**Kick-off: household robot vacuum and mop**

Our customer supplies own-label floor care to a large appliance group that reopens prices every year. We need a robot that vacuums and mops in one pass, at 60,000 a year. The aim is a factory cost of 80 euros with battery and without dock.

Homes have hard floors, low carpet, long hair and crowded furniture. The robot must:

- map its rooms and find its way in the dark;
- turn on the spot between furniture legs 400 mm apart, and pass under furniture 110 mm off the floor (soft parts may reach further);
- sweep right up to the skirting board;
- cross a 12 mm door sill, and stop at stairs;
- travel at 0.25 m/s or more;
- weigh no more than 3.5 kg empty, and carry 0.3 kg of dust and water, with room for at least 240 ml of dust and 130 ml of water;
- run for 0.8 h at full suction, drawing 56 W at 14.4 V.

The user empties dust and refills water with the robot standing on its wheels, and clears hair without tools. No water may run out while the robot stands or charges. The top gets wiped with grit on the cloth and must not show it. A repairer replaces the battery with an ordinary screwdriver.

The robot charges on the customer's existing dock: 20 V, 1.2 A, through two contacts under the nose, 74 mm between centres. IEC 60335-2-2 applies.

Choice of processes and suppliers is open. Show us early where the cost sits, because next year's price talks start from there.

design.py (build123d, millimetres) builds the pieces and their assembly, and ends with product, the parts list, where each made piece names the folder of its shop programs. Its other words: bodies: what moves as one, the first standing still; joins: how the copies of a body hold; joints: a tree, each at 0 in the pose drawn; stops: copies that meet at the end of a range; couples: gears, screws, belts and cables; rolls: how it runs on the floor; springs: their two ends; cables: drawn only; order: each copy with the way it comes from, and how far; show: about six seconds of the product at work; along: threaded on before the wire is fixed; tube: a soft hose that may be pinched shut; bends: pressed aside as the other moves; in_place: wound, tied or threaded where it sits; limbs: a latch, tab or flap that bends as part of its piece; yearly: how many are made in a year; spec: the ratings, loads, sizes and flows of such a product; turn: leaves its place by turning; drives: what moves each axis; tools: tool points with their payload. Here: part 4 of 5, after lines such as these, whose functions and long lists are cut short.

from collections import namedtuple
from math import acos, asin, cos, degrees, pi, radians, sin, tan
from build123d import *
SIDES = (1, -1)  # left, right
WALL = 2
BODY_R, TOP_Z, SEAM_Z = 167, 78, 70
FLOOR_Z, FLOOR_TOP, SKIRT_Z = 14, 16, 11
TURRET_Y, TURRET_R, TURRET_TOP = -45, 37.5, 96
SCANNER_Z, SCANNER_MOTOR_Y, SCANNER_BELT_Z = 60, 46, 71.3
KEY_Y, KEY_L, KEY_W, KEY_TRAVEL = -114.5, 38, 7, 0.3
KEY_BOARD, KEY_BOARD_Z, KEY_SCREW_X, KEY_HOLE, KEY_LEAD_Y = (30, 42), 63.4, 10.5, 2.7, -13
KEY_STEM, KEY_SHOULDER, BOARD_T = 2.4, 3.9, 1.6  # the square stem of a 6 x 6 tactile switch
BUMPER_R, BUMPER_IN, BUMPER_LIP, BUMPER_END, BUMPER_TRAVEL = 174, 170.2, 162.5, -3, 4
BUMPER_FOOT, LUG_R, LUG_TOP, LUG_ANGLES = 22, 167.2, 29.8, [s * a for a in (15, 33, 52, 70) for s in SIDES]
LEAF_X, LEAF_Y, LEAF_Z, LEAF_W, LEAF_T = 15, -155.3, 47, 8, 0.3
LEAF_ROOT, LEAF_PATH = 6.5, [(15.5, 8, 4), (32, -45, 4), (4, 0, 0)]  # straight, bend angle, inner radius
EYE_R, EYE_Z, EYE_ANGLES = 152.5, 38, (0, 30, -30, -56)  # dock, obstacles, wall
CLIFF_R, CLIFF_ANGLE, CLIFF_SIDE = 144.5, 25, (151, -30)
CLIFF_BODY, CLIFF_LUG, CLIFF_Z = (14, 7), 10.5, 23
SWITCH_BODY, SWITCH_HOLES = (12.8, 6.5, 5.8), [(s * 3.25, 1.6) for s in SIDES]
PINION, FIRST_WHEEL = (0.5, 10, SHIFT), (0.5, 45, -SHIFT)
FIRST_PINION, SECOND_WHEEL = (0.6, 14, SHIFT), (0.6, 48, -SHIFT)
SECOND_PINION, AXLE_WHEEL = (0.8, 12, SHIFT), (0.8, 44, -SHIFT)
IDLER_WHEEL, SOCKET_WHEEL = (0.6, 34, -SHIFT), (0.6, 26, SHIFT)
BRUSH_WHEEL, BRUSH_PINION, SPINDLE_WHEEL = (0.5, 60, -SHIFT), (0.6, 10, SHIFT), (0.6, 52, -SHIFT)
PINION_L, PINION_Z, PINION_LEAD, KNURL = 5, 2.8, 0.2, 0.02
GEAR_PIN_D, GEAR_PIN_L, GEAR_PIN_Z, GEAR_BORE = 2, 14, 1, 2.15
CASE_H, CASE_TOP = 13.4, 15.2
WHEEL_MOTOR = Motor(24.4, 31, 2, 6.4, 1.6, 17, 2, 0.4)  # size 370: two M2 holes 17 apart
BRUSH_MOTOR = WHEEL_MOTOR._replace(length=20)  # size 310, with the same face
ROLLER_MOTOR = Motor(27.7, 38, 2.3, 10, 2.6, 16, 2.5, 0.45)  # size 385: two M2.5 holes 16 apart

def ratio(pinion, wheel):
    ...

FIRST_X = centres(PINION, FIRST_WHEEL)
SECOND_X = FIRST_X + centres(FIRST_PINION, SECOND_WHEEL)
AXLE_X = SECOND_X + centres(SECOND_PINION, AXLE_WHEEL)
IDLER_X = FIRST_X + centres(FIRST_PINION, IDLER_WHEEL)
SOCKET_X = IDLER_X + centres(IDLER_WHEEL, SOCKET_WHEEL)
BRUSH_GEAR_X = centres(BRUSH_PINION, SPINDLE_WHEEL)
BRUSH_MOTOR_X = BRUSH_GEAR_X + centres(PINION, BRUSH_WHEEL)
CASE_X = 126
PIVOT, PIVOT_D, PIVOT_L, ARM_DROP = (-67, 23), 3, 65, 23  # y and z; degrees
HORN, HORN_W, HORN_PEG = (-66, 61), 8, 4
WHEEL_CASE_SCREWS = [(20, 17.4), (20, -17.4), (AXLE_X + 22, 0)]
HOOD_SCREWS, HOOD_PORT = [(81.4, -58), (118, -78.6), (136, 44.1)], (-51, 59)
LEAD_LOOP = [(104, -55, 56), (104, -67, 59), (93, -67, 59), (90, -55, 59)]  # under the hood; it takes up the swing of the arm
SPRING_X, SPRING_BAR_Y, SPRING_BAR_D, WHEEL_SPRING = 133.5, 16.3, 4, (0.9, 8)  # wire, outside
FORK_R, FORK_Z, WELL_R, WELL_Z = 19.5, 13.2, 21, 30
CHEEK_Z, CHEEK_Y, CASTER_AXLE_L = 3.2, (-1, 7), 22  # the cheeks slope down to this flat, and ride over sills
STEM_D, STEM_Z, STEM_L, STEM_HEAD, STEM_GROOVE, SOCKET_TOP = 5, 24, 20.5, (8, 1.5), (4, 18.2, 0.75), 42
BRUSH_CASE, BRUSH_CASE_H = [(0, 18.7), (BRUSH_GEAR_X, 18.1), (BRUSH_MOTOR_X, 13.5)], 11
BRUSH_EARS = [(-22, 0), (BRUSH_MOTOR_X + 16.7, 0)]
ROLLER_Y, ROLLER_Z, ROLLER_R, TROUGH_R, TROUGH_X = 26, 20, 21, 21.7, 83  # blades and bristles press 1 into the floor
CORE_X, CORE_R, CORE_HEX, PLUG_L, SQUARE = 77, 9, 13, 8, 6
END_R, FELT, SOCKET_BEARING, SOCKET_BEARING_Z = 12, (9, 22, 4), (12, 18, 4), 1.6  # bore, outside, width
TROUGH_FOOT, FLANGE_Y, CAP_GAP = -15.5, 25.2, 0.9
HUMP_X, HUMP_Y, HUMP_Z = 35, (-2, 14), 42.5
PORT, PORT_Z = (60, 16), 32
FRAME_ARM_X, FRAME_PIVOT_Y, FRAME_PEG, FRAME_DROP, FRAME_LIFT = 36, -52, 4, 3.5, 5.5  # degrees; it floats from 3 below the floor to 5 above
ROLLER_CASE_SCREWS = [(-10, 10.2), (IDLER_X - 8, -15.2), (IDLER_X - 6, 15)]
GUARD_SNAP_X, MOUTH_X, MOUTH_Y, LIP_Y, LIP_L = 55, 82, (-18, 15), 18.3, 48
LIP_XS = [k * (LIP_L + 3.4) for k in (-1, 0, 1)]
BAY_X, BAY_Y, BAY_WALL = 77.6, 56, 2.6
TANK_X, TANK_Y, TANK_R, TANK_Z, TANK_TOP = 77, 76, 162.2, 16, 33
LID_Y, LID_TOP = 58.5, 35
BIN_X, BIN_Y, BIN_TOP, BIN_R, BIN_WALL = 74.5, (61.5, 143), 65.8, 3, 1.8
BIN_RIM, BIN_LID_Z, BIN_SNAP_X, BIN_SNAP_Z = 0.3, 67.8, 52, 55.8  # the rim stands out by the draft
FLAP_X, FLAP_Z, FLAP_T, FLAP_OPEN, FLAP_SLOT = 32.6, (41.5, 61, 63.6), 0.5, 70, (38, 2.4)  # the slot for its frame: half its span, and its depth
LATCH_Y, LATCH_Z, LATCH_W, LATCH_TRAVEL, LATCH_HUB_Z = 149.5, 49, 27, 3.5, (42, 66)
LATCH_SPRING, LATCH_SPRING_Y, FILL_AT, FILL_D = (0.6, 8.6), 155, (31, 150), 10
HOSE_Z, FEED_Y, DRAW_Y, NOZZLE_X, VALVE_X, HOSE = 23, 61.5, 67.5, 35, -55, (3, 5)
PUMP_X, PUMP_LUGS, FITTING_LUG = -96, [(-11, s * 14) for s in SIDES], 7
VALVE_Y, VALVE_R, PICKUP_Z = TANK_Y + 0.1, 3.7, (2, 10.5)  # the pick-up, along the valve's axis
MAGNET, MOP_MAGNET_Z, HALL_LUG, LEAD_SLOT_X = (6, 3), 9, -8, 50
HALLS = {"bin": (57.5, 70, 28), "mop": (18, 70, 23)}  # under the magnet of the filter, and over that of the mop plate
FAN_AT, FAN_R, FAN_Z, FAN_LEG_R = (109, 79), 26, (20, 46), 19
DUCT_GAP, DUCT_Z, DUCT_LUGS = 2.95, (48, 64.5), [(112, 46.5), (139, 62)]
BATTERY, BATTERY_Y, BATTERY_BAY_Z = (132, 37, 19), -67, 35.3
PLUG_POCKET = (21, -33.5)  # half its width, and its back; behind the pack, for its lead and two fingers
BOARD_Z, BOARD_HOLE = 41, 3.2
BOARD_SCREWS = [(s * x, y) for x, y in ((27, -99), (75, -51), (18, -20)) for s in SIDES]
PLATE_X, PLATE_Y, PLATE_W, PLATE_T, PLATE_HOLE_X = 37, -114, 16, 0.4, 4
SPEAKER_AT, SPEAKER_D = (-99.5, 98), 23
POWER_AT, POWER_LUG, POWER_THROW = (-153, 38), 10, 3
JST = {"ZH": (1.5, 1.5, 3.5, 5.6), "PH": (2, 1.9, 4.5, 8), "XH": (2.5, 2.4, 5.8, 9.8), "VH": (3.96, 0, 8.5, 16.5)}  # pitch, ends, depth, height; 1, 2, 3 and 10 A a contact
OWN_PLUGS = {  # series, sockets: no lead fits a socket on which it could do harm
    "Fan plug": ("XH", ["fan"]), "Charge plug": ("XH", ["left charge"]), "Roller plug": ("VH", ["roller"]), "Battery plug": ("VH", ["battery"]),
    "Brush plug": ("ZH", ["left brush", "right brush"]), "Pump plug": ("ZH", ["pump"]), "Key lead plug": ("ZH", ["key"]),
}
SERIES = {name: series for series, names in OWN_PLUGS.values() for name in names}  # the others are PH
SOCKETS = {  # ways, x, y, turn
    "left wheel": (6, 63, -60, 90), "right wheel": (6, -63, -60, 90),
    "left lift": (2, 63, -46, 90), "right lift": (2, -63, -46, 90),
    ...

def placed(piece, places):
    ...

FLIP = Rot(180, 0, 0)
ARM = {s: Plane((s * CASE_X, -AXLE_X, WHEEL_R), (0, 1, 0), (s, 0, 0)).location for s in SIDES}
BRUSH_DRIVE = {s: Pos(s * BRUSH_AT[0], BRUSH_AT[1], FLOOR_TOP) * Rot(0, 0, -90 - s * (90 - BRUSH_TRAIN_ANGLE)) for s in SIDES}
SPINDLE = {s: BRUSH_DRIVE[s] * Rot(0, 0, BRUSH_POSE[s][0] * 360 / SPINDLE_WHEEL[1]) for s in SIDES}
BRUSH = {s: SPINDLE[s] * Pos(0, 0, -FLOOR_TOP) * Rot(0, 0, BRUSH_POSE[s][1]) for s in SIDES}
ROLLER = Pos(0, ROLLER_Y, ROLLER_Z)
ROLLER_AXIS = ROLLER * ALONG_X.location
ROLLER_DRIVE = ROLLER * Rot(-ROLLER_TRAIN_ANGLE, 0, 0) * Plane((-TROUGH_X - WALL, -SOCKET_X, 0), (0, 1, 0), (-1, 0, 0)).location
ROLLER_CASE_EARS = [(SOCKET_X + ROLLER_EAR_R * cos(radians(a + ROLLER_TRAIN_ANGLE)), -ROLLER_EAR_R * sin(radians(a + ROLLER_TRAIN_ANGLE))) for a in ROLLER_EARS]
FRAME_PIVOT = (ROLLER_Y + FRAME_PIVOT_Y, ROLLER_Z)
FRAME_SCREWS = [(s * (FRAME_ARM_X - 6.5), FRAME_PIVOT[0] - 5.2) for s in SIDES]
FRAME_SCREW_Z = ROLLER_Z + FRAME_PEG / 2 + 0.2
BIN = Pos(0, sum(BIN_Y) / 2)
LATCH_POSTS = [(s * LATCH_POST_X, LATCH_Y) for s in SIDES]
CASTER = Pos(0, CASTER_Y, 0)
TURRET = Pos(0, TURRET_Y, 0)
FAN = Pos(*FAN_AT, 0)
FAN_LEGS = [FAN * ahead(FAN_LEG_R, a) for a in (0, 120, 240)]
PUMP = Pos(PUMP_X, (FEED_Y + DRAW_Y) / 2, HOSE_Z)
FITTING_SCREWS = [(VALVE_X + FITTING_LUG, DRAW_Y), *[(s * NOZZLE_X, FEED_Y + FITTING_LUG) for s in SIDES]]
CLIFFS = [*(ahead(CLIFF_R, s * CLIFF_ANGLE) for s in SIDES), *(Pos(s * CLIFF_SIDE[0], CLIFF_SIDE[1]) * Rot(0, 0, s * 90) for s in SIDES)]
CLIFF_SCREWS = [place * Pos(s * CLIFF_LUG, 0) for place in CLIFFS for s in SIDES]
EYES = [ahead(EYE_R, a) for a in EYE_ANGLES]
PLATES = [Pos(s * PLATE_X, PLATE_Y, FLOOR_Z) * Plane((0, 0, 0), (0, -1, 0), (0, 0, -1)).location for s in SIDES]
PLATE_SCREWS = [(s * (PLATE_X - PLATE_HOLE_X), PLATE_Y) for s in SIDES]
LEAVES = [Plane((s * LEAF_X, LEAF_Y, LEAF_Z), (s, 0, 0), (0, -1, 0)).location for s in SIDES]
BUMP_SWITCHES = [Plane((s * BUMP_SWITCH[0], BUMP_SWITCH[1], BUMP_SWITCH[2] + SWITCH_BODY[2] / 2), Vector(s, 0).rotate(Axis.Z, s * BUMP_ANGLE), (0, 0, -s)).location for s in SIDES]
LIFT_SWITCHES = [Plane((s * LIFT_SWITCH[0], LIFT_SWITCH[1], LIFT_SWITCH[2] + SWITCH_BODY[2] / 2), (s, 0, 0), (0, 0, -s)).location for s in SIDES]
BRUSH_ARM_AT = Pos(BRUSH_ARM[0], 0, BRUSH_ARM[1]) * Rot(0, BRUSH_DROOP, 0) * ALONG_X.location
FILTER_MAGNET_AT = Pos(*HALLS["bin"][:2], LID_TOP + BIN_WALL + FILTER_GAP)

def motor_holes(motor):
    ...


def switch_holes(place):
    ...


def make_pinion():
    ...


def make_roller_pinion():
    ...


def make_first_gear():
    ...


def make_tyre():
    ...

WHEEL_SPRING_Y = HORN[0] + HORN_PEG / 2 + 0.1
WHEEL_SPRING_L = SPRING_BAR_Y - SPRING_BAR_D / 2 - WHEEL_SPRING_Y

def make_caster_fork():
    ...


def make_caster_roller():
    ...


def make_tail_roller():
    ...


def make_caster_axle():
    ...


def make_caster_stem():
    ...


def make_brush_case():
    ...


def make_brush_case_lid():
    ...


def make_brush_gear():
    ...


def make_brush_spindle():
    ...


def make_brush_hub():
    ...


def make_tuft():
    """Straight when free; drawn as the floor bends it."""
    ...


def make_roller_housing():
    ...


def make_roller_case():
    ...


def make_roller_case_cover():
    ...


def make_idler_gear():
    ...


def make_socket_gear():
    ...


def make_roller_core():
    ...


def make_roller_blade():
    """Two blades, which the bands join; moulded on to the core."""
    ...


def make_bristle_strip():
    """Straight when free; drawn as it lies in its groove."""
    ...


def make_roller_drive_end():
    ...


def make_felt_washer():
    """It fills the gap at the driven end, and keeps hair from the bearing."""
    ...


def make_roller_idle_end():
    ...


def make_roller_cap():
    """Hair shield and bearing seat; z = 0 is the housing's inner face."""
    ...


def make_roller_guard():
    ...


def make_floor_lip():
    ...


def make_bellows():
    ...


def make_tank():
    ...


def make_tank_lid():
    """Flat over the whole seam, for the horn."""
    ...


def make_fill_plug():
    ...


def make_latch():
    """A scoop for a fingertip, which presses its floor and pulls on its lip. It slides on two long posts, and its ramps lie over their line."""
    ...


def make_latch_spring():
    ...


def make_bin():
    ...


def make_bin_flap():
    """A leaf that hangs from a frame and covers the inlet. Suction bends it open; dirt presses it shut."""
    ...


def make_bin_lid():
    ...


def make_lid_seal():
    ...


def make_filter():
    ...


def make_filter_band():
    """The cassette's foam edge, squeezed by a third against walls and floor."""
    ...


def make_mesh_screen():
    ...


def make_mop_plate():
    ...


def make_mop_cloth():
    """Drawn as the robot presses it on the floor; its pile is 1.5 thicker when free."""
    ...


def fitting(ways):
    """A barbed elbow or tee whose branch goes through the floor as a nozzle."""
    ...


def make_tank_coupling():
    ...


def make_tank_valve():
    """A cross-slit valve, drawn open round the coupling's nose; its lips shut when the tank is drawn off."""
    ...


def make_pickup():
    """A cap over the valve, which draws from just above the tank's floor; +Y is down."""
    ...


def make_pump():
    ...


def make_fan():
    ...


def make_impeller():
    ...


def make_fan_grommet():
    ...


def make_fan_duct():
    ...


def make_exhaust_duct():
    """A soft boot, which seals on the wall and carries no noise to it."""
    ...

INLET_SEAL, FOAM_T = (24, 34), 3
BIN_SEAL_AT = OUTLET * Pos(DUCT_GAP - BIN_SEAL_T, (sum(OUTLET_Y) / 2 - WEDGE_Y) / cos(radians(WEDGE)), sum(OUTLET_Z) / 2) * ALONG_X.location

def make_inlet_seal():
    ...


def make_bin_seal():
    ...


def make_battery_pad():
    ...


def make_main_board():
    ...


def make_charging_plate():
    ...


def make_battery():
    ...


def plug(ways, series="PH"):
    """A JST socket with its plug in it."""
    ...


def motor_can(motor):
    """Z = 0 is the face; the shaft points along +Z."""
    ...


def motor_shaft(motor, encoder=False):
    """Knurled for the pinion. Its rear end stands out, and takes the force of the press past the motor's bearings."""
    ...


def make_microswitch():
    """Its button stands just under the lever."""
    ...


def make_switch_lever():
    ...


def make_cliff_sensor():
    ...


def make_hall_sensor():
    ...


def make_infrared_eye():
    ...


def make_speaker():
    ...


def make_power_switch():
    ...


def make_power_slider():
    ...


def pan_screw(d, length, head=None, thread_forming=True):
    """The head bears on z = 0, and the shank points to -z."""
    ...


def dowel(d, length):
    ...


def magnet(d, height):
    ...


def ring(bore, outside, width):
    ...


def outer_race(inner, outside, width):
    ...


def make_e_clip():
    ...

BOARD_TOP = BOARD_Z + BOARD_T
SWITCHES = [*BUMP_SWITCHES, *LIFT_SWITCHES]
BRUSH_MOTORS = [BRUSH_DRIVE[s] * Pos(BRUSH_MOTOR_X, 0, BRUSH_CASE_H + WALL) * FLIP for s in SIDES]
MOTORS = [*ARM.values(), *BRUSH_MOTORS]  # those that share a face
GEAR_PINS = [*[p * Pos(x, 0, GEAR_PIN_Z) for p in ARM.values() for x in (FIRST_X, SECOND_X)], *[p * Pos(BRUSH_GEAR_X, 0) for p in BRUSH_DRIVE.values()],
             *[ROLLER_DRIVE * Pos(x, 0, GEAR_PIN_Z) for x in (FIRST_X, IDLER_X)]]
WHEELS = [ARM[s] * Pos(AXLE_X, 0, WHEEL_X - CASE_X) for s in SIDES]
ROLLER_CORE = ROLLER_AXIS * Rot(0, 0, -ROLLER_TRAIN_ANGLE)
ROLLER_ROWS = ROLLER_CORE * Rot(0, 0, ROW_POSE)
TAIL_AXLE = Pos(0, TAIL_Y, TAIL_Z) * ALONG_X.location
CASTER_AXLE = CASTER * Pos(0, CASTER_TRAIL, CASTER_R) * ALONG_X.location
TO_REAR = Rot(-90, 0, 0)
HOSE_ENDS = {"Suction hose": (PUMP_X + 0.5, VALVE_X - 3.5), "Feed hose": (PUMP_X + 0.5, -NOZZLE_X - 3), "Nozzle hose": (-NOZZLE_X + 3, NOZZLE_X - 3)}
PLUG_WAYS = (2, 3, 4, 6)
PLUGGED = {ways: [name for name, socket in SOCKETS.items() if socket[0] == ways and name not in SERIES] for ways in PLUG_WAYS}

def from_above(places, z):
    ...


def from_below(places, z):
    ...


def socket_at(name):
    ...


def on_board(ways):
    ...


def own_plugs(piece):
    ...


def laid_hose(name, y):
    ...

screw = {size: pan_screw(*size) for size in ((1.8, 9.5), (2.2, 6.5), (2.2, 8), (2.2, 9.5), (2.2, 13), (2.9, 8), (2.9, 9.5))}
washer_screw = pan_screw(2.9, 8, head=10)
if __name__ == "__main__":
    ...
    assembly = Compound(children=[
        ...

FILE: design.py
        *placed(make_tyre(), WHEELS),  # Tyre
        *placed(screw[2.9, 9.5], [p * Pos(0, 0, -5) * FLIP for p in WHEELS]),  # Wheel screw

        *placed(make_pinion(), [p * Pos(0, 0, PINION_Z) for p in MOTORS]),  # Pinion
        *placed(pan_screw(2, 4, thread_forming=False), [p * q for p in MOTORS for q in from_above(motor_holes(WHEEL_MOTOR), WALL)]),  # Motor screw
        *placed(make_first_gear(), [p * Pos(FIRST_X, 0) for p in (*ARM.values(), ROLLER_DRIVE)]),  # First gear
        *placed(dowel(GEAR_PIN_D, GEAR_PIN_L), GEAR_PINS),  # Gear pin
        *placed(screw[2.2, 8], [p * q for p, at in ((ARM[1], WHEEL_CASE_SCREWS), (ARM[-1], WHEEL_CASE_SCREWS), (ROLLER_DRIVE, ROLLER_CASE_SCREWS)) for q in from_above(at, CASE_TOP)]),  # Case screw

        CASTER * make_caster_fork(),  # Caster fork-1
        CASTER_AXLE * make_caster_roller(),  # Caster roller-1
        TAIL_AXLE * make_tail_roller(),  # Tail roller-1
        *placed(make_caster_axle(), [p * Pos(0, 0, -CASTER_AXLE_L / 2) for p in (CASTER_AXLE, TAIL_AXLE)]),  # Caster axle
        CASTER * Pos(0, 0, STEM_Z) * make_caster_stem(),  # Caster stem-1
        CASTER * Pos(0, 0, STEM_Z + STEM_GROOVE[1]) * make_e_clip(),  # Caster clip-1

        *placed(make_brush_case(), BRUSH_DRIVE.values()),  # Brush case
        *placed(make_brush_case_lid(), BRUSH_DRIVE.values()),  # Brush case lid
        *placed(motor_can(BRUSH_MOTOR), BRUSH_MOTORS),  # Brush motor
        *placed(motor_shaft(BRUSH_MOTOR), BRUSH_MOTORS),  # Brush motor shaft
        *placed(make_brush_gear(), [p * Pos(BRUSH_GEAR_X, 0) for p in BRUSH_DRIVE.values()]),  # Brush gear
        *placed(make_brush_spindle(), SPINDLE.values()),  # Brush spindle
        *placed(screw[2.2, 9.5], [p * q for p in BRUSH_DRIVE.values() for q in from_above(BRUSH_EARS, BRUSH_CASE_H + WALL)]),  # Brush drive screw
        *placed(make_brush_hub(), BRUSH.values()),  # Brush hub
        *placed(make_tuft(), [p * Rot(0, 0, a) for p in BRUSH.values() for a in (0, 180)]),  # Tuft

        ROLLER * make_roller_housing(),  # Roller housing-1
        *placed(washer_screw, from_above(FRAME_SCREWS, FRAME_SCREW_Z)),  # Frame screw
        ROLLER_DRIVE * make_roller_case(),  # Roller case-1
        ROLLER_DRIVE * make_roller_case_cover(),  # Roller case cover-1
        *placed(screw[2.2, 8], [ROLLER_DRIVE * p for p in from_above(ROLLER_CASE_EARS, WALL)]),  # Roller case screw
        ROLLER_DRIVE * motor_can(ROLLER_MOTOR),  # Roller motor-1
        ROLLER_DRIVE * motor_shaft(ROLLER_MOTOR),  # Roller motor shaft-1
        ROLLER_DRIVE * Pos(0, 0, PINION_Z) * make_roller_pinion(),  # Roller pinion-1
        *placed(pan_screw(2.5, 5, thread_forming=False), [ROLLER_DRIVE * p for p in from_above(motor_holes(ROLLER_MOTOR), WALL)]),  # Roller motor screw
        ROLLER_DRIVE * Pos(IDLER_X, 0) * make_idler_gear(),  # Idler gear-1
        ROLLER_DRIVE * Pos(SOCKET_X, 0) * make_socket_gear(),  # Socket gear-1
        ROLLER_DRIVE * Pos(SOCKET_X, 0, SOCKET_BEARING_Z) * ring(SOCKET_BEARING[0], 13.8, SOCKET_BEARING[2]),  # Socket bearing inner-1
        ROLLER_DRIVE * Pos(SOCKET_X, 0, SOCKET_BEARING_Z) * outer_race(13.8, *SOCKET_BEARING[1:]),  # Socket bearing outer-1
        ROLLER_ROWS * make_roller_core(),  # Roller core-1
        ROLLER_ROWS * make_roller_blade(),  # Roller blade-1
        *placed(make_bristle_strip(), [ROLLER_ROWS * Rot(0, 0, a) for a in (0, 180)]),  # Bristle strip
        ROLLER_CORE * Pos(0, 0, -CORE_X) * FLIP * make_roller_drive_end(),  # Roller drive end-1
        ROLLER_CORE * Pos(0, 0, -TROUGH_X) * make_felt_washer(),  # Felt washer-1
        ROLLER_CORE * Pos(0, 0, CORE_X) * make_roller_idle_end(),  # Roller idle end-1
        ROLLER_AXIS * Pos(0, 0, CORE_X - 5.5) * dowel(3, 12),  # Roller pin-1
        ROLLER_AXIS * Pos(0, 0, TROUGH_X - 2.7) * ring(3, 4.3, 3),  # Roller bearing inner-1
        ROLLER_AXIS * Pos(0, 0, TROUGH_X - 2.7) * outer_race(4.3, 7, 3),  # Roller bearing outer-1
        ROLLER_AXIS * Pos(0, 0, TROUGH_X) * make_roller_cap(),  # Roller cap-1
        ROLLER * make_roller_guard(),  # Roller guard-1
        *placed(make_floor_lip(), [ROLLER_AXIS * Pos(LIP_Y, TROUGH_FOOT, x - LIP_L / 2) for x in LIP_XS]),  # Floor lip
        ROLLER * Pos(0, HUMP_Y[1], PORT_Z) * TO_REAR * make_bellows(),  # Bellows-1

        FAN * make_fan(),  # Fan-1
        FAN * make_impeller(),  # Impeller-1
        *placed(make_fan_grommet(), [p * Pos(0, 0, FLOOR_Z) for p in FAN_LEGS]),  # Fan grommet
        *placed(washer_screw, [p * Pos(0, 0, FLOOR_Z - 1.5) * FLIP for p in FAN_LEGS]),  # Fan screw
        make_fan_duct(),  # Fan duct-1
        *placed(screw[2.9, 9.5], from_above(DUCT_LUGS, DUCT_Z[0] + WALL)),  # Duct screw
        make_exhaust_duct(),  # Exhaust duct-1
        FAN * Pos(0, 0, FAN_Z[1]) * make_inlet_seal(),  # Inlet seal-1
        BIN_SEAL_AT * make_bin_seal(),  # Bin seal-1

        make_tank(),  # Tank-1
        make_tank_lid(),  # Tank lid-1
        Pos(*FILL_AT, LID_TOP) * make_fill_plug(),  # Fill plug-1
        Pos(VALVE_X, VALVE_Y, HOSE_Z) * TO_REAR * make_tank_valve(),  # Tank valve-1
        Pos(VALVE_X, VALVE_Y, HOSE_Z) * TO_REAR * make_pickup(),  # Pickup-1
        make_latch(),  # Latch-1
        Pos(0, LATCH_SPRING_Y, LID_TOP) * make_latch_spring(),  # Latch spring-1
        *placed(washer_screw, from_above(LATCH_POSTS, LATCH_HUB_Z[1])),  # Latch screw
        make_bin(),  # Bin-1
        make_bin_flap(),  # Bin flap-1
        make_bin_lid(),  # Bin lid-1
        BIN * Pos(0, 0, BIN_LID_Z - FOAM_T) * make_lid_seal(),  # Lid seal-1
        make_filter(),  # Filter-1
        make_filter_band(),  # Filter band-1
        FILTER_MAGNET_AT * magnet(*MAGNET),  # Filter magnet-1
        make_mesh_screen(),  # Mesh screen-1
        make_mop_plate(),  # Mop plate-1
        make_mop_cloth(),  # Mop cloth-1
        Pos(*HALLS["mop"][:2], MOP_MAGNET_Z) * magnet(*MAGNET),  # Mop magnet-1

        PUMP * make_pump(),  # Pump-1
        *placed(screw[2.2, 8], [*[PUMP * p for p in from_above(PUMP_LUGS, WALL)], *from_above(FITTING_SCREWS, HOSE_Z + WALL)]),  # Pump screw
        Pos(VALVE_X, DRAW_Y, HOSE_Z) * make_tank_coupling(),  # Tank coupling-1
        Pos(-NOZZLE_X, FEED_Y, HOSE_Z) * fitting((0, 180)),  # Tee nozzle-1
        Pos(NOZZLE_X, FEED_Y, HOSE_Z) * fitting((180,)),  # Elbow nozzle-1
        laid_hose("Suction hose", DRAW_Y),  # Suction hose-1
        laid_hose("Feed hose", FEED_Y),  # Feed hose-1
        laid_hose("Nozzle hose", FEED_Y),  # Nozzle hose-1

        Pos(0, 0, BOARD_Z) * make_main_board(),  # Main board-1
        *placed(screw[2.9, 8], from_above(BOARD_SCREWS, BOARD_TOP)),  # Board screw
        *placed(plug(2), on_board(2)),  # Plug 2 way
        *placed(plug(3), on_board(3)),  # Plug 3 way
        *placed(plug(4), on_board(4)),  # Plug 4 way
        *placed(plug(6), on_board(6)),  # Plug 6 way
        *own_plugs("Fan plug"),  # Fan plug
        *own_plugs("Charge plug"),  # Charge plug
        *own_plugs("Roller plug"),  # Roller plug
        *own_plugs("Battery plug"),  # Battery plug
        *own_plugs("Brush plug"),  # Brush plug
        *own_plugs("Pump plug"),  # Pump plug
        *own_plugs("Key lead plug"),  # Key lead plug
        Pos(0, BATTERY_Y, FLOOR_Z) * make_battery(),  # Battery-1
        *placed(make_battery_pad(), [Pos(s * 30, BATTERY_Y, FLOOR_Z + BATTERY[2]) for s in SIDES]),  # Battery pad
        *placed(make_charging_plate(), PLATES),  # Charging plate
        *placed(screw[2.2, 6.5], from_below(PLATE_SCREWS, FLOOR_Z - PLATE_T)),  # Plate screw
        *placed(make_microswitch(), SWITCHES),  # Microswitch
        *placed(make_switch_lever(), SWITCHES),  # Switch lever
        *placed(screw[1.8, 9.5], [q for p, side in zip(SWITCHES, (1, 1, -1, -1)) for q in (from_above if side > 0 else from_below)(switch_holes(p), p.position.Z + side * SWITCH_BODY[2] / 2)]),  # Switch screw
        *placed(make_cliff_sensor(), CLIFFS),  # Cliff sensor
        *placed(make_infrared_eye(), EYES),  # Infrared eye
        *placed(make_hall_sensor(), [Pos(at) for at in HALLS.values()]),  # Hall sensor
        *placed(screw[2.2, 8], [*[p * Pos(0, 0, CLIFF_Z + WALL) for p in CLIFF_SCREWS], *[p * Pos(0, 0, EYE_Z + WALL) for p in EYES], *[Pos(x + HALL_LUG, y, z + WALL) for x, y, z in HALLS.values()]]),  # Sensor screw
        Pos(*SPEAKER_AT, FLOOR_TOP) * make_speaker(),  # Speaker-1
        Pos(*POWER_AT) * make_power_switch(),  # Power switch-1
        Pos(*POWER_AT) * Pos(0, -POWER_THROW / 2) * make_power_slider(),  # Power slider-1
        *placed(screw[2.2, 8], from_above([(POWER_AT[0], POWER_AT[1] + s * POWER_LUG) for s in SIDES], CLIFF_Z + WALL)),  # Power switch screw
    ])


# ---------------------------------------------------------------- the product
WHITE, GREY, BLACK, NATURAL = "#e6e3e4 plastic", "#55585c plastic", "#232426 plastic", "#efece0 plastic"
RED, BLUE, YELLOW, GREEN, IVORY = "#c0281e", "#2e59b8", "#d9b420", "#2f8a3c", "#e8e8e8"
ACETAL, NYLON = "acetal (POM)", "PA6"
UP, DOWN, LEFT, RIGHT, FRONT, REAR = [0, 0, 1], [0, 0, -1], [1, 0, 0], [-1, 0, 0], [0, -1, 0], [0, 1, 0]
SIDE_NAMES = {1: (1, "left"), -1: (2, "right")}


def made(material, finish, *names, **more):
    return {name: {"folder": name.lower().replace(" ", "_"), "material": material, "finish": finish, **more} for name in names}


def standard(size, *names):
    return {name: {"bought": size} for name in names}


def unit(description, parts, **more):
    """parts: name -> material, finish, grams."""
    return {name: {"bought": description, "material": material, "finish": finish, "grams": grams, **more} for name, (material, finish, grams) in parts.items()}


def motor(description, name, size, grams, shaft_grams):
    holes = [{"male": False, "d": size.screw, "pitch": size.pitch, "from": [*hole, 0], "to": [*hole, -3.5]} for hole in motor_holes(size)]
    return {**unit(description, {name: ("steel", "zinc steel", grams)}, threads=holes), **unit(description, {f"{name} shaft": ("steel", "steel", shaft_grams)})}


def copies(name, first, last=None):
    return [f"{name}-{k}" for k in range(first, (last or first) + 1)]


def one(*names):
    return [f"{name}-1" for name in names]


def spot(place, x=0, y=0, z=0):
    return [round(v, 3) for v in (place * Pos(x, y, z)).position]


def hinge(name, on, at, axis, **more):
    return {"name": name, "type": "hinge", "on": on, "moves": name, "at": at, "axis": axis, **more}


def slide(name, on, at, axis, travel, **more):
    return {"name": name, "type": "slide", "on": on, "moves": name, "at": at, "axis": axis, "range": [0, travel], **more}


def mesh(follows, drive, small, large, between):
    return {"follows": follows, "drive": drive, "ratio": -ratio(small, large), "between": between}


def put(names, way=None, travel=30):
    names = [names] if isinstance(names, str) else names
    return {"put": names, "from": way, "travel": travel} if way else {"put": names}


def wire(d, colour, points, start=()):
    """A wire along rounded corners; start: its way off a moving body."""
    through = [(points[0], points[1] - points[0])]
    for a, b, c in zip(points, points[1:], points[2:]):
        reach = min((3 * d + 1) * tan(radians((b - a).get_angle(c - b)) / 2), (b - a).length * (0.9 if a is points[0] else 0.48), (c - b).length * (0.95 if c is points[-1] else 0.48))
        through += [(b - (b - a).normalized() * reach, b - a), (b + (c - b).normalized() * reach, c - b)] if reach > 1 else [(b, c - a)]
    through.append((points[-1], points[-1] - points[-2]))
    return {"d": d, "finish": f"{colour} plastic", "through": [*start, *[["frame", [round(v, 2) for v in p], [round(v, 3) for v in way.normalized()]] for p, way in through]]}

def to_plug(socket, corners):
    x, y = SOCKETS[socket][1:3]
    mouth = BOARD_TOP + JST[SERIES.get(socket, "PH")][3]
    return [Vector(*p) for p in (*corners, (x, y, max(corners[-1][2], mouth + 7.4)), (x, y, mouth))]


def lead(socket, d, colour, *corners, terminals=None, on=None):
    """A twin lead, coloured and black, that ends in its plug from above. 

    terminals: the two points that it rises from; on: the body that carries them, if it moves."""
    points = to_plug(socket, corners)
    ways = [(b - a).normalized() for a, b in zip(points, points[1:])]
    beside = [Vector(1, 0).rotate(Axis.Z, SOCKETS[socket][3])]
    for before, after in zip(ways[-2::-1], ways[::-1]):
        beside.insert(0, beside[0] - (before + after) * (beside[0].dot(before) / (1 + before.dot(after))))
    mitres = [beside[0], *[(a + b) / (1 + a.dot(b)) for a, b in zip(beside, beside[1:])], beside[-1]]
    wires = []
    for s, shade in zip(SIDES, (colour, "#202020")):
        path, start = [p + m * (s * (d / 2 + 0.05)) for p, m in zip(points, mitres)], []
        if terminals:
            foot = max((Vector(*t) for t in terminals), key=lambda t: s * t.dot(mitres[0]))
            if on:
                start = [[on, [round(v, 2) for v in foot], UP]]
            else:
                path = [foot, Vector(foot.X, foot.Y, path[0].Z), *path[1:]]
        wires.append(wire(d, shade, path, start))
    return wires


def side_leads(s):
    k, side = SIDE_NAMES[s]
    cliff, eye, bump = spot(CLIFFS[k - 1], z=CLIFF_Z + 3), spot(EYES[k], 0, -6, EYE_Z + 4), spot(BUMP_SWITCHES[k - 1], 0, -2.8)
    brush = [spot(BRUSH_MOTORS[k - 1], t * (BRUSH_MOTOR.d / 2 - 4), 0, -BRUSH_MOTOR.length - 2.5) for t in SIDES]
    encoder = [spot(ARM[s], t * 0.8, s * 11.5, -WHEEL_MOTOR.length - 1.8) for t in SIDES]
    plate, port_y, port_z = (s * (PLATE_X + PLATE_HOLE_X), PLATE_Y), *HOOD_PORT
    return [
        *lead(f"{side} wheel", 1.3, BLUE, *[(s * x, y, z) for x, y, z in LEAD_LOOP], (s * 74, port_y - 2, port_z), terminals=encoder, on=f"{side} arm"),
        *lead(f"{side} lift", 1, YELLOW, spot(LIFT_SWITCHES[k - 1], -5.1, -0.6), (s * 96, port_y + 5, port_z)),
        *lead(f"{side} brush", 1.1, RED, (*spot(BRUSH_MOTORS[k - 1])[:2], 66), (s * 70, -96, 66), terminals=brush),
        *lead(f"{side} side cliff", 1.1, IVORY, (s * CLIFF_SIDE[0], CLIFF_SIDE[1], CLIFF_Z + 3), (s * 149, -32, 71.2), (s * 90, -66, 71.2)),
        *lead(f"{side} front cliff", 1.1, IVORY, cliff, (*cliff[:2], 62.5)),
        *lead(f"{side} eye", 1.1, GREEN, eye, (*eye[:2], 59)),
        *lead(f"{side} bump", 1, YELLOW, bump, (bump[0], bump[1] + 6.5, bump[2]), (bump[0], bump[1] + 6.5, 58)),
        wire(1.3, RED if s > 0 else "#202020", to_plug(f"{side} charge", [(*plate, FLOOR_Z), (*plate, 58), (s * 28, -107, 58)])),
    ]


def battery_lead(way, colour):
    """One of the pack's three wires. It lies looped in the pocket, and is long enough to be plugged in with the pack outside."""
    x, y, z = spot(socket_at("battery"), way * JST["VH"][0], 0, JST["VH"][3])
    low, high, turn, leaves = FLOOR_Z + 2, BATTERY_BAY_Z - 3, PLUG_POCKET[0] - 2, 4 - 3 * way
    return wire(1.8 if way else 1.1, colour, [Vector(*p) for p in ((x, y, z), (x, y, low), (turn, y, low), (turn, y, high), (leaves, y, high - 6), (leaves, BATTERY_Y + BATTERY[1] / 2, high - 6))])


def gear_box_steps(case, motor_copies, pinion, screws, pins, out):
    """What the gear case of a wheel or of the roller takes first; out is the way that it opens."""
    return [put(case), put(pins, out, 20), put(motor_copies, [-v for v in out], 20), put(screws, out, 20), put(pinion, out, 20)]


def wheel_module(s):
    k, side = SIDE_NAMES[s]
    out, inward, title = [s, 0, 0], [-s, 0, 0], side.title()
    return [
        {"group": f"{side} wheel", "steps": [put(f"Wheel hub-{k}"), put(f"Tyre-{k}", out, 25)]},
        {"group": f"{side} arm", "steps": [
            *gear_box_steps(f"{title} wheel case-1", [f"Wheel motor-{k}", f"Wheel motor shaft-{k}"], f"Pinion-{k}", copies("Motor screw", 2 * k - 1, 2 * k), copies("Gear pin", 2 * k - 1, 2 * k), out),
            put([f"Wheel bearing outer-{k}", f"Wheel bearing inner-{k}"], out, 25), put(f"Axle gear-{k}", out, 35), put(f"First gear-{k}", out, 20), put(f"Second gear-{k}", out, 20),
            put(f"Wheel case cover-{k}", out, 10), put(copies("Case screw", 3 * k - 2, 3 * k), out, 15), put(f"@{side} wheel", inward, 60), put(f"Wheel screw-{k}", inward, 20)]},
        {"group": f"{side} module", "steps": [
            put(f"{title} hood-1"), put([f"Microswitch-{k + 2}", f"Switch lever-{k + 2}"], DOWN, 50), put(copies("Switch screw", 2 * k + 3, 2 * k + 4), DOWN, 55),
            put(f"@{side} arm", DOWN, 60), put(f"Pivot pin-{k}", out, 70), put(f"Wheel spring-{k}", UP, 20), put(f"Hood tape-{k}", UP, 10)]},
        put(f"@{side} module", UP, 80), put(copies("Hood screw", 3 * k - 2, 3 * k), DOWN, 20),
    ]


def brush_drive(s):
    k, side = SIDE_NAMES[s]
    return [
        {"group": f"{side} brush motor", "steps": [
            put(f"Brush case lid-{k}"), put([f"Brush motor-{k}", f"Brush motor shaft-{k}"], UP, 15), put(copies("Motor screw", 2 * k + 3, 2 * k + 4), DOWN, 10), put(f"Pinion-{k + 2}", DOWN, 10)]},
        {"group": f"{side} brush drive", "steps": [
            put(f"Brush case-{k}"), put(f"Gear pin-{k + 4}", UP, 20), put(f"Brush spindle-{k}", UP, 25), put(f"Brush gear-{k}", UP, 20), put(f"@{side} brush motor", UP, 15)]},
        put(f"@{side} brush drive", UP, 70), put(copies("Brush drive screw", 2 * k - 1, 2 * k), UP, 60),
    ]


def side_brush(s):
    k, side = SIDE_NAMES[s]
    arms = [Plane(BRUSH[s] * Rot(0, 0, a) * BRUSH_ARM_AT).z_dir for a in (0, 180)]
    return [{"group": f"{side} brush", "steps": [put(f"Brush hub-{k}"), *[put(tuft, list(arm), 15) for tuft, arm in zip(copies("Tuft", 2 * k - 1, 2 * k), arms)]]},
            put(f"@{side} brush", DOWN, 15)]


def side_bodies(s):
    k, side = SIDE_NAMES[s]
    return {
        f"{side} arm": [f"{side.title()} wheel case-1", f"Wheel case cover-{k}", f"Wheel motor-{k}", f"Wheel bearing outer-{k}", *copies("Motor screw", 2 * k - 1, 2 * k), *copies("Gear pin", 2 * k - 1, 2 * k), *copies("Case screw", 3 * k - 2, 3 * k)],
        f"{side} wheel": [f"{name}-{k}" for name in ("Wheel hub", "Tyre", "Axle gear", "Wheel bearing inner", "Wheel screw")],
        f"{side} second gear": [f"Second gear-{k}"], f"{side} first gear": [f"First gear-{k}"], f"{side} wheel rotor": [f"Wheel motor shaft-{k}", f"Pinion-{k}"],
        f"{side} brush": [f"Brush spindle-{k}", f"Brush hub-{k}", *copies("Tuft", 2 * k - 1, 2 * k)],
        f"{side} brush gear": [f"Brush gear-{k}"], f"{side} brush rotor": [f"Brush motor shaft-{k}", f"Pinion-{k + 2}"],
    }


def side_joints(s):
    side = SIDE_NAMES[s][1]
    return [hinge(f"{side} arm", "frame", [s * CASE_X, *PIVOT], LEFT, range=[-ARM_DROP, 0], lifted=True),
            *[hinge(f"{side} {name}", f"{side} arm", spot(ARM[s], x), LEFT) for name, x in (("wheel", AXLE_X), ("second gear", SECOND_X), ("first gear", FIRST_X), ("wheel rotor", 0))],
            *[hinge(f"{side} {name}", "frame", spot(BRUSH_DRIVE[s], x), UP) for name, x in (("brush", 0), ("brush gear", BRUSH_GEAR_X), ("brush rotor", BRUSH_MOTOR_X))]]


def side_couples(s):
    k, side = SIDE_NAMES[s]
    return [mesh(f"{side} second gear", f"{side} wheel", SECOND_PINION, AXLE_WHEEL, [f"Second gear-{k}", f"Axle gear-{k}"]),
            mesh(f"{side} first gear", f"{side} second gear", FIRST_PINION, SECOND_WHEEL, [f"First gear-{k}", f"Second gear-{k}"]),
            mesh(f"{side} wheel rotor", f"{side} first gear", PINION, FIRST_WHEEL, [f"Pinion-{k}", f"First gear-{k}"]),
            mesh(f"{side} brush gear", f"{side} brush", BRUSH_PINION, SPINDLE_WHEEL, [f"Brush gear-{k}", f"Brush spindle-{k}"]),
            mesh(f"{side} brush rotor", f"{side} brush gear", PINION, BRUSH_WHEEL, [f"Pinion-{k + 2}", f"Brush gear-{k}"])]


def side_joins(s):
    k, side = SIDE_NAMES[s]
    case = f"{side.title()} wheel case-1"
    return [*[[pin, case, "press"] for pin in copies("Gear pin", 2 * k - 1, 2 * k)], [f"Wheel bearing outer-{k}", case, "press"], [f"Pivot pin-{k}", f"{side.title()} hood-1", "press"],
            [f"Pinion-{k}", f"Wheel motor shaft-{k}", "press"], [f"Pinion-{k + 2}", f"Brush motor shaft-{k}", "press"], [f"Gear pin-{k + 4}", f"Brush case-{k}", "press"],
            [f"Tyre-{k}", f"Wheel hub-{k}", "overmould"], *[[f"Brush hub-{k}", tuft, "overmould"] for tuft in copies("Tuft", 2 * k - 1, 2 * k)], [f"Brush hub-{k}", f"Brush spindle-{k}", "snap"], [f"Battery pad-{k}", "Battery-1", "glue"],
            [f"Hood tape-{k}", f"{side.title()} hood-1", "glue"], [f"Bristle strip-{k}", "Roller core-1", "glue"]]


PLUGS = [f"Plug {ways} way-{k + 1}" for ways in PLUG_WAYS for k in range(len(PLUGGED[ways]))] + one("Fan plug", "Charge plug", "Roller plug", "Pump plug", "Key lead plug") + copies("Brush plug", 1, 2)
CASSETTE = one("Filter", "Filter band", "Filter magnet", "Mesh screen")
SCANNER = one("Scanner base", "Scanner head", "Scanner pulley", "Scanner belt")
ROLLER_TERMINALS = [spot(ROLLER_DRIVE, s * (ROLLER_MOTOR.d / 2 - 4), -1, -ROLLER_MOTOR.length - 1.8) for s in SIDES]
WALL_EYE, DOCK_EYE = spot(EYES[3], 0, -6, EYE_Z + 4), spot(EYES[0], 0, -6, EYE_Z + 4)
LEAF_TIP = LEAF_PATH[0][0] + LEAF_PATH[1][0] - LEAF_ROOT


def sweeping(turns):
    """The tools at work; turns counts those of the side brushes."""
    return {"left brush": -360 * turns, "right brush": 360 * turns, "roller": 1440 * turns, "scanner": 720 * turns, "fan": -2880 * turns}


product = {
    "name": "Robot vacuum and mop with laser turret",
    "yearly": 60000,
    "pieces": {
        **made("ABS", WHITE, "Chassis", "Top shell", "Turret cover", "Turret cap", "Bumper", "Bottom cover", "Tank", "Tank lid"),
        **made("ABS", BLACK, "Bumper strip", "Left hood", "Right hood", "Scanner tray"),
        **made("ABS", GREY, "Wheel hub", "Roller housing", "Roller guard", "Roller core", "Mop plate", "Fan duct"),
        **made("ABS", "clear", "Bin", "Bin lid"),
        **made("PC", "#1d1e20 plastic", "Bumper window"),
        **made("PC", "#686b64 plastic", "Control strip"),
        **made("PA6-GF30", BLACK, "Left wheel case", "Right wheel case", "Wheel case cover", "Roller case", "Roller case cover", "Brush case", "Brush case lid"),
        **made(ACETAL, NATURAL, "First gear", "Axle gear", "Socket gear", "Brush spindle", "Roller idle end"),
        **made(NYLON, "#d8d2b8 plastic", "Second gear", "Idler gear", "Brush gear", "Roller drive end"),
        **made(ACETAL, GREY, "Caster fork", "Roller cap", "Latch"),
        **made(NYLON, BLACK, "Caster roller", "Tail roller"),
        **made("PP", GREY, "Pickup"),
        **made("PET", BLACK, "Hood tape"),
        **made("felt", "#8a8a86 fabric", "Felt washer"),
        **made("TPE", "black rubber", "Tyre", "Floor lip"),
        **made("TPE", "#c8402a plastic", "Roller blade"),
        **made("TPU", BLACK, "Brush hub"),
        **made("silicone", "#6f7478 plastic", "Bellows", "Fill plug", "Bin flap", "Exhaust duct"),
        **made("foam", "#303030 plastic", "Inlet seal", "Bin seal", "Lid seal", "Battery pad"),
        **made("brass C360", "brass", "Pinion", "Roller pinion"),
        **made("brass C260", "nickel", "Charging plate"),
        **made("cold-heading steel C10C", "zinc steel", "Caster stem"),
        **made("stainless spring steel 301", "stainless steel", "Bumper spring", flexible=True),
        **made("spring steel", "steel", "Wheel spring"),
        **made("stainless steel 304", "stainless steel", "Latch spring"),
        **made("FR4", "green", "Main board", "Key board"),
        **unit("toughened glass 305 x 2, printed white behind, with a ring of self-adhesive tape", {"Top glass": ("glass", "#dde2e0 paint", 343), "Glass tape": ("foam", WHITE, 4)}),
        **motor("DC motor RF-370 12 V 3 W with knurled shaft and magnetic encoder", "Wheel motor", WHEEL_MOTOR, 52, 3),
        **motor("DC motor RF-310 12 V 1 W with knurled shaft and PTC protector", "Brush motor", BRUSH_MOTOR, 32, 0.7),
        **motor("DC motor RS-385 14.4 V 10 W with knurled shaft and PTC protector", "Roller motor", ROLLER_MOTOR, 74, 1.1),
        **unit("360 degree laser scanner 5 V 2 W with its DC motor and belt", {"Scanner base": ("ABS", BLACK, 95), "Scanner head": ("ABS", "#141414 plastic", 70), "Scanner pulley": ("acetal", "#d8501e plastic", 2), "Scanner belt": ("rubber", "#d8501e plastic", 1)}),
        **unit("suction fan with brushless motor 14.4 V 36 W, 25000 rpm, and driver", {"Fan": ("PC", BLACK, 125), "Impeller": ("PC", GREY, 20)}),
        **unit("rubber grommet 5 x 7 x 2", {"Fan grommet": ("rubber", "black rubber", 0.3)}),
        **unit("diaphragm pump 5 V 1 W", {"Pump": ("PP", NATURAL, 35)}),
        **unit("barbed elbow 3 mm with plain spigot and lug", {"Tank coupling": ("PP", NATURAL, 0.6)}),
        **unit("barbed tee 3 mm with lug", {"Tee nozzle": ("PP", NATURAL, 0.4)}),
        **unit("barbed elbow 3 mm with lug", {"Elbow nozzle": ("PP", NATURAL, 0.3)}),
        **unit("cross-slit valve for a 6 mm hole", {"Tank valve": ("silicone", "#3d78c8 plastic", 0.2)}),
        **{name: {"bought": f"silicone hose 3 x 5, {end - start:g} long", "material": "silicone", "finish": "clear", "tube": HOSE[1]} for name, (start, end) in HOSE_ENDS.items()},
        **unit("pleated filter cassette 74 x 27 x 11 with foam edge, magnet and mesh screen", {
            "Filter": ("paper", "#f2f0e8 plastic", 9), "Filter band": ("foam", "#303030 plastic", 0.3), "Filter magnet": ("neodymium", "nickel", 0.6), "Mesh screen": ("PA6", GREY, 2)}),
        **unit("microfibre mop pad with self-adhesive hook tape", {"Mop cloth": ("fabric", "#9db4c8 fabric", 22)}),
        **unit("nylon bristle tuft 62 long", {"Tuft": ("PA6", "#3a3a33 plastic", 0.6)}, flexible=True),
        **unit("flexible nylon strip brush 144 long", {"Bristle strip": ("PA6", BLACK, 2.5)}),
        **unit("lithium-ion pack 14.4 V 3500 mAh 10 A, 4 x 18650, with protection board and thermistor", {"Battery": ("PVC", "#1e64d2 plastic", 200)}),
        **{piece: {"bought": f"JST {series} {SOCKETS[names[0]][0]}-way socket with its plug", "material": "PA6", "finish": NATURAL, "grams": 0.2 if series == "ZH" else 1.2} for piece, (series, names) in OWN_PLUGS.items()},
        **unit("JST SH 6-way socket with its plug", {"Key plug": ("PA6", NATURAL, 0.2)}),
        **{f"Plug {ways} way": {"bought": f"JST PH {ways}-way socket with its plug", "material": "PA6", "finish": NATURAL, "grams": 0.15 * ways} for ways in PLUG_WAYS},
        **unit("subminiature lever microswitch 30 V 0.1 A", {"Microswitch": ("PBT", BLACK, 0.6)}),
        **unit("subminiature lever microswitch 30 V 0.1 A", {"Switch lever": ("stainless steel", "stainless steel", 0.08)}, flexible=True),
        **unit("Hall switch 3.3 V, 3 mT, potted", {"Hall sensor": ("PBT", BLACK, 0.6)}),
        **unit("tactile switch 6 x 6, 24 V 50 mA", {"Key switch": ("PA6", BLACK, 0.2), "Key plunger": ("PA6", GREY, 0.05)}),
        **unit("slide switch 30 V 0.5 A", {"Power switch": ("PA6", "zinc steel", 2), "Power slider": ("PA6", BLACK, 0.2)}),
        **unit("infrared cliff sensor 3.3 V", {"Cliff sensor": ("PC", BLACK, 2)}),
        **unit("infrared proximity sensor and beacon receiver 3.3 V", {"Infrared eye": ("PC", BLACK, 1.5)}),
        **unit("speaker 23 mm 8 ohm 1 W", {"Speaker": ("steel", "blackened steel", 6)}),
        **standard("BEARING 688", "Wheel bearing inner", "Wheel bearing outer"),
        **standard("BEARING 683", "Roller bearing inner", "Roller bearing outer"),
        **unit("sealed ball bearing 6701-2RS, 12 x 18 x 4", {"Socket bearing inner": ("steel", "steel", 1.1), "Socket bearing outer": ("steel", "steel", 2)}),
        **standard("MAGNET 6x3", "Mop magnet"),
        **standard("ISO2338 2x14", "Gear pin"), **standard("ISO2338 3x65", "Pivot pin"), **standard("ISO2338 3x12", "Roller pin"),
        **unit("stainless pin 3 x 22, knurled at one end", {"Caster axle": ("stainless steel", "stainless steel", 1.2)}),
        **standard("ISO7045 M2x4", "Motor screw"), **standard("ISO7045 M2.5x5", "Roller motor screw"),  # both go in with thread lock
        **standard("DIN6799 4", "Caster clip"), **standard("TAPPING 1.8x9.5", "Switch screw"),
        **standard("TAPPING 2.2x6.5", "Spring screw", "Plate screw"), **standard("TAPPING 2.2x9.5", "Brush drive screw"), **standard("TAPPING 2.2x13", "Cap screw"),
        **standard("TAPPING 2.2x8", "Turret screw", "Scanner screw", "Key board screw", "Strip screw", "Case screw", "Roller case screw", "Pump screw", "Sensor screw", "Power switch screw"),
        **standard("TAPPING 2.9x8", "Board screw", "Tray screw"), **standard("TAPPING 2.9x9.5", "Shell screw", "Cover screw", "Hood screw", "Wheel screw", "Duct screw"),
        **unit("washer-head screw for plastics 2.9 x 8, head 10", {name: ("steel", "zinc steel", 1) for name in ("Guide screw", "Frame screw", "Fan screw", "Latch screw")},
               threads=[{"male": True, "d": 2.9, "pitch": -1.3, "from": [0, 0, 0], "to": [0, 0, -8]}]),
    },
    "bodies": {
        "frame": ["Chassis-1"], **side_bodies(1), **side_bodies(-1),
        "caster": one("Caster fork", "Caster axle", "Caster stem", "Caster clip"), "caster roller": one("Caster roller"), "tail roller": one("Tail roller"),
        "roller frame": [*one("Roller housing", "Roller case", "Roller case cover", "Roller motor", "Roller cap", "Roller bearing outer", "Socket bearing outer", "Roller guard"), *copies("Floor lip", 1, 3),
                         *copies("Roller case screw", 1, 2), *copies("Roller motor screw", 1, 2), *copies("Gear pin", 7, 8), *copies("Case screw", 7, 9)],
        "roller": [*one("Roller core", "Roller blade", "Roller drive end", "Felt washer", "Roller idle end", "Roller pin", "Roller bearing inner", "Socket gear", "Socket bearing inner"), *copies("Bristle strip", 1, 2)],
        "idler": one("Idler gear"), "roller gear": ["First gear-3"], "roller rotor": one("Roller motor shaft", "Roller pinion"),
        "scanner": one("Scanner head"), "scanner rotor": one("Scanner pulley"), "fan": one("Impeller"),
        "bumper": [*one("Bumper", "Bumper window", "Bumper strip"), *copies("Strip screw", 1, len(LUG_ANGLES))],
        "tank": [*one("Tank", "Tank lid", "Fill plug", "Tank valve", "Pickup", "Latch spring", "Bin", "Bin flap", "Bin lid", "Lid seal", "Mop plate", "Mop cloth", "Mop magnet"),
                 *CASSETTE, *copies("Latch screw", 1, 2), "Caster axle-2"],
        "latch": one("Latch"), "key": one("Control strip", "Key plunger"), "power": one("Power slider"),
    },
    "joins": [
        *side_joins(1), *side_joins(-1), *[[plug_copy, "Main board-1", "solder"] for plug_copy in (*PLUGS, "Battery plug-1")], ["Caster axle-2", "Tank-1", "press"],
        *[[pin, "Roller case-1", "press"] for pin in copies("Gear pin", 7, 8)], *[[lip, "Roller guard-1", "press"] for lip in copies("Floor lip", 1, 3)],
        *[[*one(a, b), how] for a, b, how in (
            ("Glass tape", "Top shell", "glue"), ("Bumper window", "Bumper", "glue"), ("Key switch", "Key board", "solder"), ("Key plug", "Key board", "solder"), ("Control strip", "Key plunger", "press"), ("Speaker", "Chassis", "glue"),
            ("Caster stem", "Caster fork", "press"), ("Caster axle", "Caster fork", "press"),
            ("Roller drive end", "Roller core", "press"), ("Roller idle end", "Roller core", "press"), ("Roller pin", "Roller idle end", "press"),
            ("Roller blade", "Roller core", "overmould"), ("Felt washer", "Roller drive end", "glue"), ("Socket bearing outer", "Roller case", "press"),
            ("Roller bearing inner", "Roller pin", "press"), ("Roller bearing outer", "Roller cap", "press"), ("Roller guard", "Roller housing", "snap"), ("Roller pinion", "Roller motor shaft", "press"),
            ("Exhaust duct", "Fan", "press"), ("Inlet seal", "Fan", "glue"), ("Bin seal", "Fan duct", "glue"), ("Lid seal", "Bin lid", "glue"),
            ("Tank lid", "Tank", "weld"), ("Fill plug", "Tank lid", "press"), ("Tank valve", "Tank", "press"), ("Pickup", "Tank valve", "press"),
            ("Bin", "Tank lid", "snap"), ("Bin flap", "Bin", "press"), ("Bin lid", "Bin", "snap"), ("Mop plate", "Tank", "snap"), ("Mop magnet", "Mop plate", "glue"),
            ("Mop cloth", "Mop plate", "glue"),  # only the hook tape is glued: the cloth peels off it for washing
            ("Suction hose", "Pump", "press"), ("Suction hose", "Tank coupling", "press"), ("Feed hose", "Pump", "press"), ("Feed hose", "Tee nozzle", "press"),
            ("Nozzle hose", "Tee nozzle", "press"), ("Nozzle hose", "Elbow nozzle", "press"))],
    ],
    "joints": [
        *side_joints(1), *side_joints(-1),
        hinge("caster", "frame", spot(CASTER, z=WELL_Z), UP), hinge("caster roller", "caster", spot(CASTER_AXLE), LEFT), hinge("tail roller", "tank", spot(TAIL_AXLE), LEFT),
        hinge("roller frame", "frame", [0, *FRAME_PIVOT], LEFT, range=[-FRAME_DROP, FRAME_LIFT], holds_by="load", lifted=True),  # it rides on the floor: it sinks into a dip, and a carpet or a sill lifts it
        *[hinge(name, "roller frame", spot(ROLLER_DRIVE, x), LEFT) for name, x in (("roller", SOCKET_X), ("idler", IDLER_X), ("roller gear", FIRST_X), ("roller rotor", 0))],
        hinge("scanner", "frame", spot(TURRET, z=SCANNER_BELT_Z), UP), hinge("scanner rotor", "frame", spot(TURRET, 0, SCANNER_MOTOR_Y, SCANNER_BELT_Z), UP),
        hinge("fan", "frame", spot(FAN, z=30), UP),
        slide("bumper", "frame", [0, -BUMPER_R, LEAF_Z], REAR, BUMPER_TRAVEL),  # it floats in the plane, as far as its fan-shaped slots allow
        slide("tank", "frame", [0, LATCH_Y, TANK_TOP], REAR, 115, comes_out=True, after={"latch": LATCH_TRAVEL}),
        slide("latch", "tank", [0, LATCH_Y, LATCH_Z], DOWN, LATCH_TRAVEL),
        slide("key", "frame", [0, KEY_Y, TOP_Z], DOWN, KEY_TRAVEL, holds_by=one("Key plunger", "Key switch")),
        slide("power", "frame", [*POWER_AT, FLOOR_Z], REAR, POWER_THROW, holds_by=one("Power slider", "Power switch")),
    ],
    "stops": [
        *[{"joint": f"{side} arm", "at": at, "between": [copy, f"{side.title()} hood-1"]} for k, side in SIDE_NAMES.values() for at, copy in ((0, f"Wheel case cover-{k}"), (-ARM_DROP, f"{side.title()} wheel case-1"))],
        *[{"joint": joint, "at": at, "between": one(a, b)} for joint, at, a, b in (
            ("roller frame", -FRAME_DROP, "Roller housing", "Chassis"), ("roller frame", FRAME_LIFT, "Roller housing", "Top shell"),
            ("bumper", 0, "Bumper strip", "Chassis"), ("bumper", BUMPER_TRAVEL, "Bumper strip", "Chassis"), ("tank", 0, "Tank lid", "Chassis"),
            ("latch", 0, "Latch", "Latch screw"), ("latch", LATCH_TRAVEL, "Latch", "Tank"), ("key", 0, "Key plunger", "Key switch"), ("key", KEY_TRAVEL, "Key plunger", "Key switch"),
            ("power", 0, "Power slider", "Power switch"), ("power", POWER_THROW, "Power slider", "Power switch"))],
    ],
    "couples": [
        *side_couples(1), *side_couples(-1),
        mesh("idler", "roller", IDLER_WHEEL, SOCKET_WHEEL, one("Idler gear", "Socket gear")),
        mesh("roller gear", "idler", FIRST_PINION, IDLER_WHEEL, ["First gear-3", "Idler gear-1"]),
        mesh("roller rotor", "roller gear", PINION, FIRST_WHEEL, ["Roller pinion-1", "First gear-3"]),
        {"follows": "scanner rotor", "drive": "scanner", "between": one("Scanner pulley", "Scanner head"), "belt": "Scanner belt-1"},
    ],
    # Rated and stalled torque of the motor x ratio x 0.8. Wheel: 2.5 and 18 mN m x 56.6, at 4700 rpm. Side brush: 1.2 and 5 mN m x 31.2, at 5000 rpm.
    "drives": [
        *[{"joint": f"{side} wheel", "by": [f"Wheel motor-{k}", f"Wheel motor shaft-{k}"], "rated": 0.11, "peak": 0.8, "speed": 490, "brake": False} for k, side in SIDE_NAMES.values()],
        *[{"joint": f"{side} brush", "by": [f"Brush motor-{k}", f"Brush motor shaft-{k}"], "rated": 0.03, "peak": 0.12, "speed": 960, "brake": False} for k, side in SIDE_NAMES.values()],
        {"joint": "roller", "by": one("Roller motor", "Roller motor shaft"), "rated": 0.05, "peak": 0.25, "speed": 7500, "brake": False},
        {"joint": "scanner", "by": one("Scanner base", "Scanner pulley"), "rated": 0.004, "peak": 0.015, "speed": 1980, "brake": False},
        {"joint": "fan", "by": one("Fan", "Impeller"), "rated": 0.011, "peak": 0.02, "speed": 150000, "brake": False},
    ],
    "tools": [{"on": "Bin-1", "at": [0, sum(BIN_Y) / 2, LID_TOP], "payload_kg": 0.3}],  # dust and water
    "rolls": {"along": FRONT, "wheels": [["left wheel", "Tyre-1"], ["right wheel", "Tyre-2"], ["caster roller", "Caster roller-1"]]},
    "springs": [
        *[{"copy": f"Wheel spring-{k}", "from": [f"{side} arm", [s * SPRING_X, WHEEL_SPRING_Y, HORN[1]]], "to": ["frame", [s * SPRING_X, WHEEL_SPRING_Y + WHEEL_SPRING_L, HORN[1]]]} for s, (k, side) in SIDE_NAMES.items()],
        *[{"copy": f"Bumper spring-{k + 1}", "from": ["frame", spot(leaf)], "to": ["bumper", spot(leaf, LEAF_TIP, 0, 4.5)]} for k, leaf in enumerate(LEAVES)],
        {"copy": "Latch spring-1", "from": ["tank", [0, LATCH_SPRING_Y, LID_TOP]], "to": ["latch", [0, LATCH_SPRING_Y, LATCH_Z]]},
        {"copy": "Bellows-1", "from": ["frame", [0, BAY_Y, ROLLER_Z + PORT_Z]], "to": ["roller frame", [0, ROLLER_Y + HUMP_Y[1] + 1, ROLLER_Z + PORT_Z]]},
    ],
    "bends": [["Switch lever-1", "Bumper-1"], ["Switch lever-2", "Bumper-1"], ["Switch lever-3", "Left wheel case-1"], ["Switch lever-4", "Right wheel case-1"],
              ["Bellows-1", "Bin-1"]],
    "limbs": [{"name": "flap", "of": "Bin flap-1", "box": [[-FLAP_X - 0.3, BIN_Y[0], FLAP_Z[0] - 1], [FLAP_X + 0.3, BIN_Y[0] + 3, FLAP_Z[1] - 0.5]],
               "at": [0, BIN_Y[0] + BIN_WALL, FLAP_Z[1] - 0.5], "axis": LEFT, "range": [0, FLAP_OPEN]}],
    # Rails. VBAT: the pack, 14.4 V, 3.9 A at full suction and 9.8 A with every motor stalled; "battery" lead, VH contacts of 10 A, a 12 A fuse and a 45 A transistor.
    # The slide switch cuts that transistor, and so every drive. The key turns it on, and the controller holds it, or lets go when idle or when the pack is low.
    # DOCK: 20 V 1.2 A from the charging plates, "charge" leads (plus on an XH contact of 3 A), to a charger of 16.8 V 0.83 A that watches the pack's thermistor and needs neither controller nor switch.
    # +5V: step-down converter, 2 A. +3V3: regulator, 0.8 A, for the controller and the navigation computer.
    # Wheel motors, 1.1 A stalled: an H-bridge each, pulsed to 12 V; their encoders on +3V3; "wheel" leads.
    # Side brush motors, 0.5 A stalled, and roller motor, 0.8 A, or 3.5 A jammed: low-side switches on VBAT, each over a shunt by which the controller
    # sees a jam and stops; "brush" leads on ZH contacts of 1 A, and "roller" lead on VH contacts. Fan, 2.5 A: its own driver on VBAT, with speed input and tachometer; "fan" lead, XH contacts of 3 A.
    # Scanner, 0.4 A: +5V, serial data to the navigation computer and a low-side switch for its motor; "scanner" lead. Pump, 0.2 A: low-side switch on +5V; "pump" lead.
    # Cliff sensors and eyes: +3V3 and analogue inputs. Bump and lift switches, Hall sensors of bin and mop, key and lamps: port pins. Speaker: an amplifier on +5V.
    "cables": [
        *side_leads(1), *side_leads(-1),
        *lead("dock eye", 1.1, GREEN, DOCK_EYE, (*DOCK_EYE[:2], 58)),
        *lead("wall", 1.1, GREEN, WALL_EYE, (*WALL_EYE[:2], 61), (-80, -83, 61)),
        # key and scanner leads lie in loops, so that the top shell can stand beside the robot while they are plugged in
        *lead("key", 1, IVORY, *[(x, KEY_Y + KEY_LEAD_Y, KEY_BOARD_Z + BOARD_T + 1.5) for x in (KEY_BOARD[0] / 2, 26)],
              *[(x, y, 68.5) for x, y in ((42, -134), (82, -123), (114, -96), (106, -87), (77, -113), (42, -122))], (28, -120, 58)),
        *lead("scanner", 1.1, IVORY, *[(x, y, SCANNER_Z + 5) for x, y in ((35, TURRET_Y), (56, TURRET_Y), (56, 42), (67, 42), (67, -70))]),
        *lead("fan", 1.5, RED, (101.5, 54.5, 38), (97, 42, 38), (96, 30, 60), (93, -20, 60), (58, -24, 60)),
        *lead("bin", 1, YELLOW, spot(Pos(HALLS["bin"]), 0, -3.5, 2), spot(Pos(HALLS["bin"]), -2, -8, 2), (LEAD_SLOT_X + 2, BAY_Y + 4, 30), (LEAD_SLOT_X + 2, BAY_Y - 1.5, 30), (LEAD_SLOT_X + 2, BAY_Y - 1.5, 57)),
        *lead("mop", 1, GREEN, spot(Pos(HALLS["mop"]), z=4), spot(Pos(HALLS["mop"]), z=7), (LEAD_SLOT_X - 2, FEED_Y + 2, 30), (LEAD_SLOT_X - 2, BAY_Y - 1.5, 30), (LEAD_SLOT_X - 2, BAY_Y - 1.5, 54), (61, -22, 54)),
        *lead("roller", 1.6, RED, (-44, -20, 48), (-53, -25, 54), (-58, -33, 66.5), terminals=ROLLER_TERMINALS, on="roller frame"),
        *lead("pump", 1.1, BLUE, spot(PUMP, -41, 0, 13), spot(PUMP, -41, 0, 37), (-94, 48, 60), (-91, -15, 60), (-56, -24, 60)),
        *lead("speaker", 1, IVORY, (*SPEAKER_AT, FLOOR_TOP + 6), (*SPEAKER_AT, 63), (-88, 50, 63), (-86, -11, 63), (-52, -19, 63)),
        *lead("power", 1, RED, (*POWER_AT, CLIFF_Z + WALL), (*POWER_AT, 57), (-146, 49, 57), (-98, 46, 57), (-96, -20, 57), (-62, -26, 58)),
        battery_lead(1, RED), battery_lead(0, IVORY), battery_lead(-1, "#202020"),
    ],
    "order": [
        put("Chassis-1"),
        {"group": "caster", "steps": [put("Caster fork-1"), put("Caster stem-1", DOWN, 45), put("Caster roller-1", DOWN, 25), put("Caster axle-1", LEFT, 45)]},
        put("@caster", DOWN, 45), put("Caster clip-1", RIGHT, 8),
        put(copies("Bumper spring", 1, 2), FRONT, 15), put(copies("Spring screw", 1, 2), FRONT, 15),
        put(copies("Cliff sensor", 1, 4), UP, 65), put(copies("Sensor screw", 1, 8), UP, 65), put(copies("Infrared eye", 1, 4), UP, 45), put(copies("Sensor screw", 9, 12), UP, 45),
        put(copies("Hall sensor", 1, 2), UP, 55), put(copies("Sensor screw", 13, 14), UP, 55),
        *[put([f"Microswitch-{k}", f"Switch lever-{k}"], UP, 60) for k in (1, 2)], put(copies("Switch screw", 1, 4), UP, 60),
        put(one("Power switch", "Power slider"), UP, 65), put(copies("Power switch screw", 1, 2), UP, 60), put("Speaker-1", UP, 60),
        put(copies("Charging plate", 1, 2), DOWN, 10), put(copies("Plate screw", 1, 2), DOWN, 15),
        *wheel_module(1), *wheel_module(-1), *brush_drive(1), *brush_drive(-1),
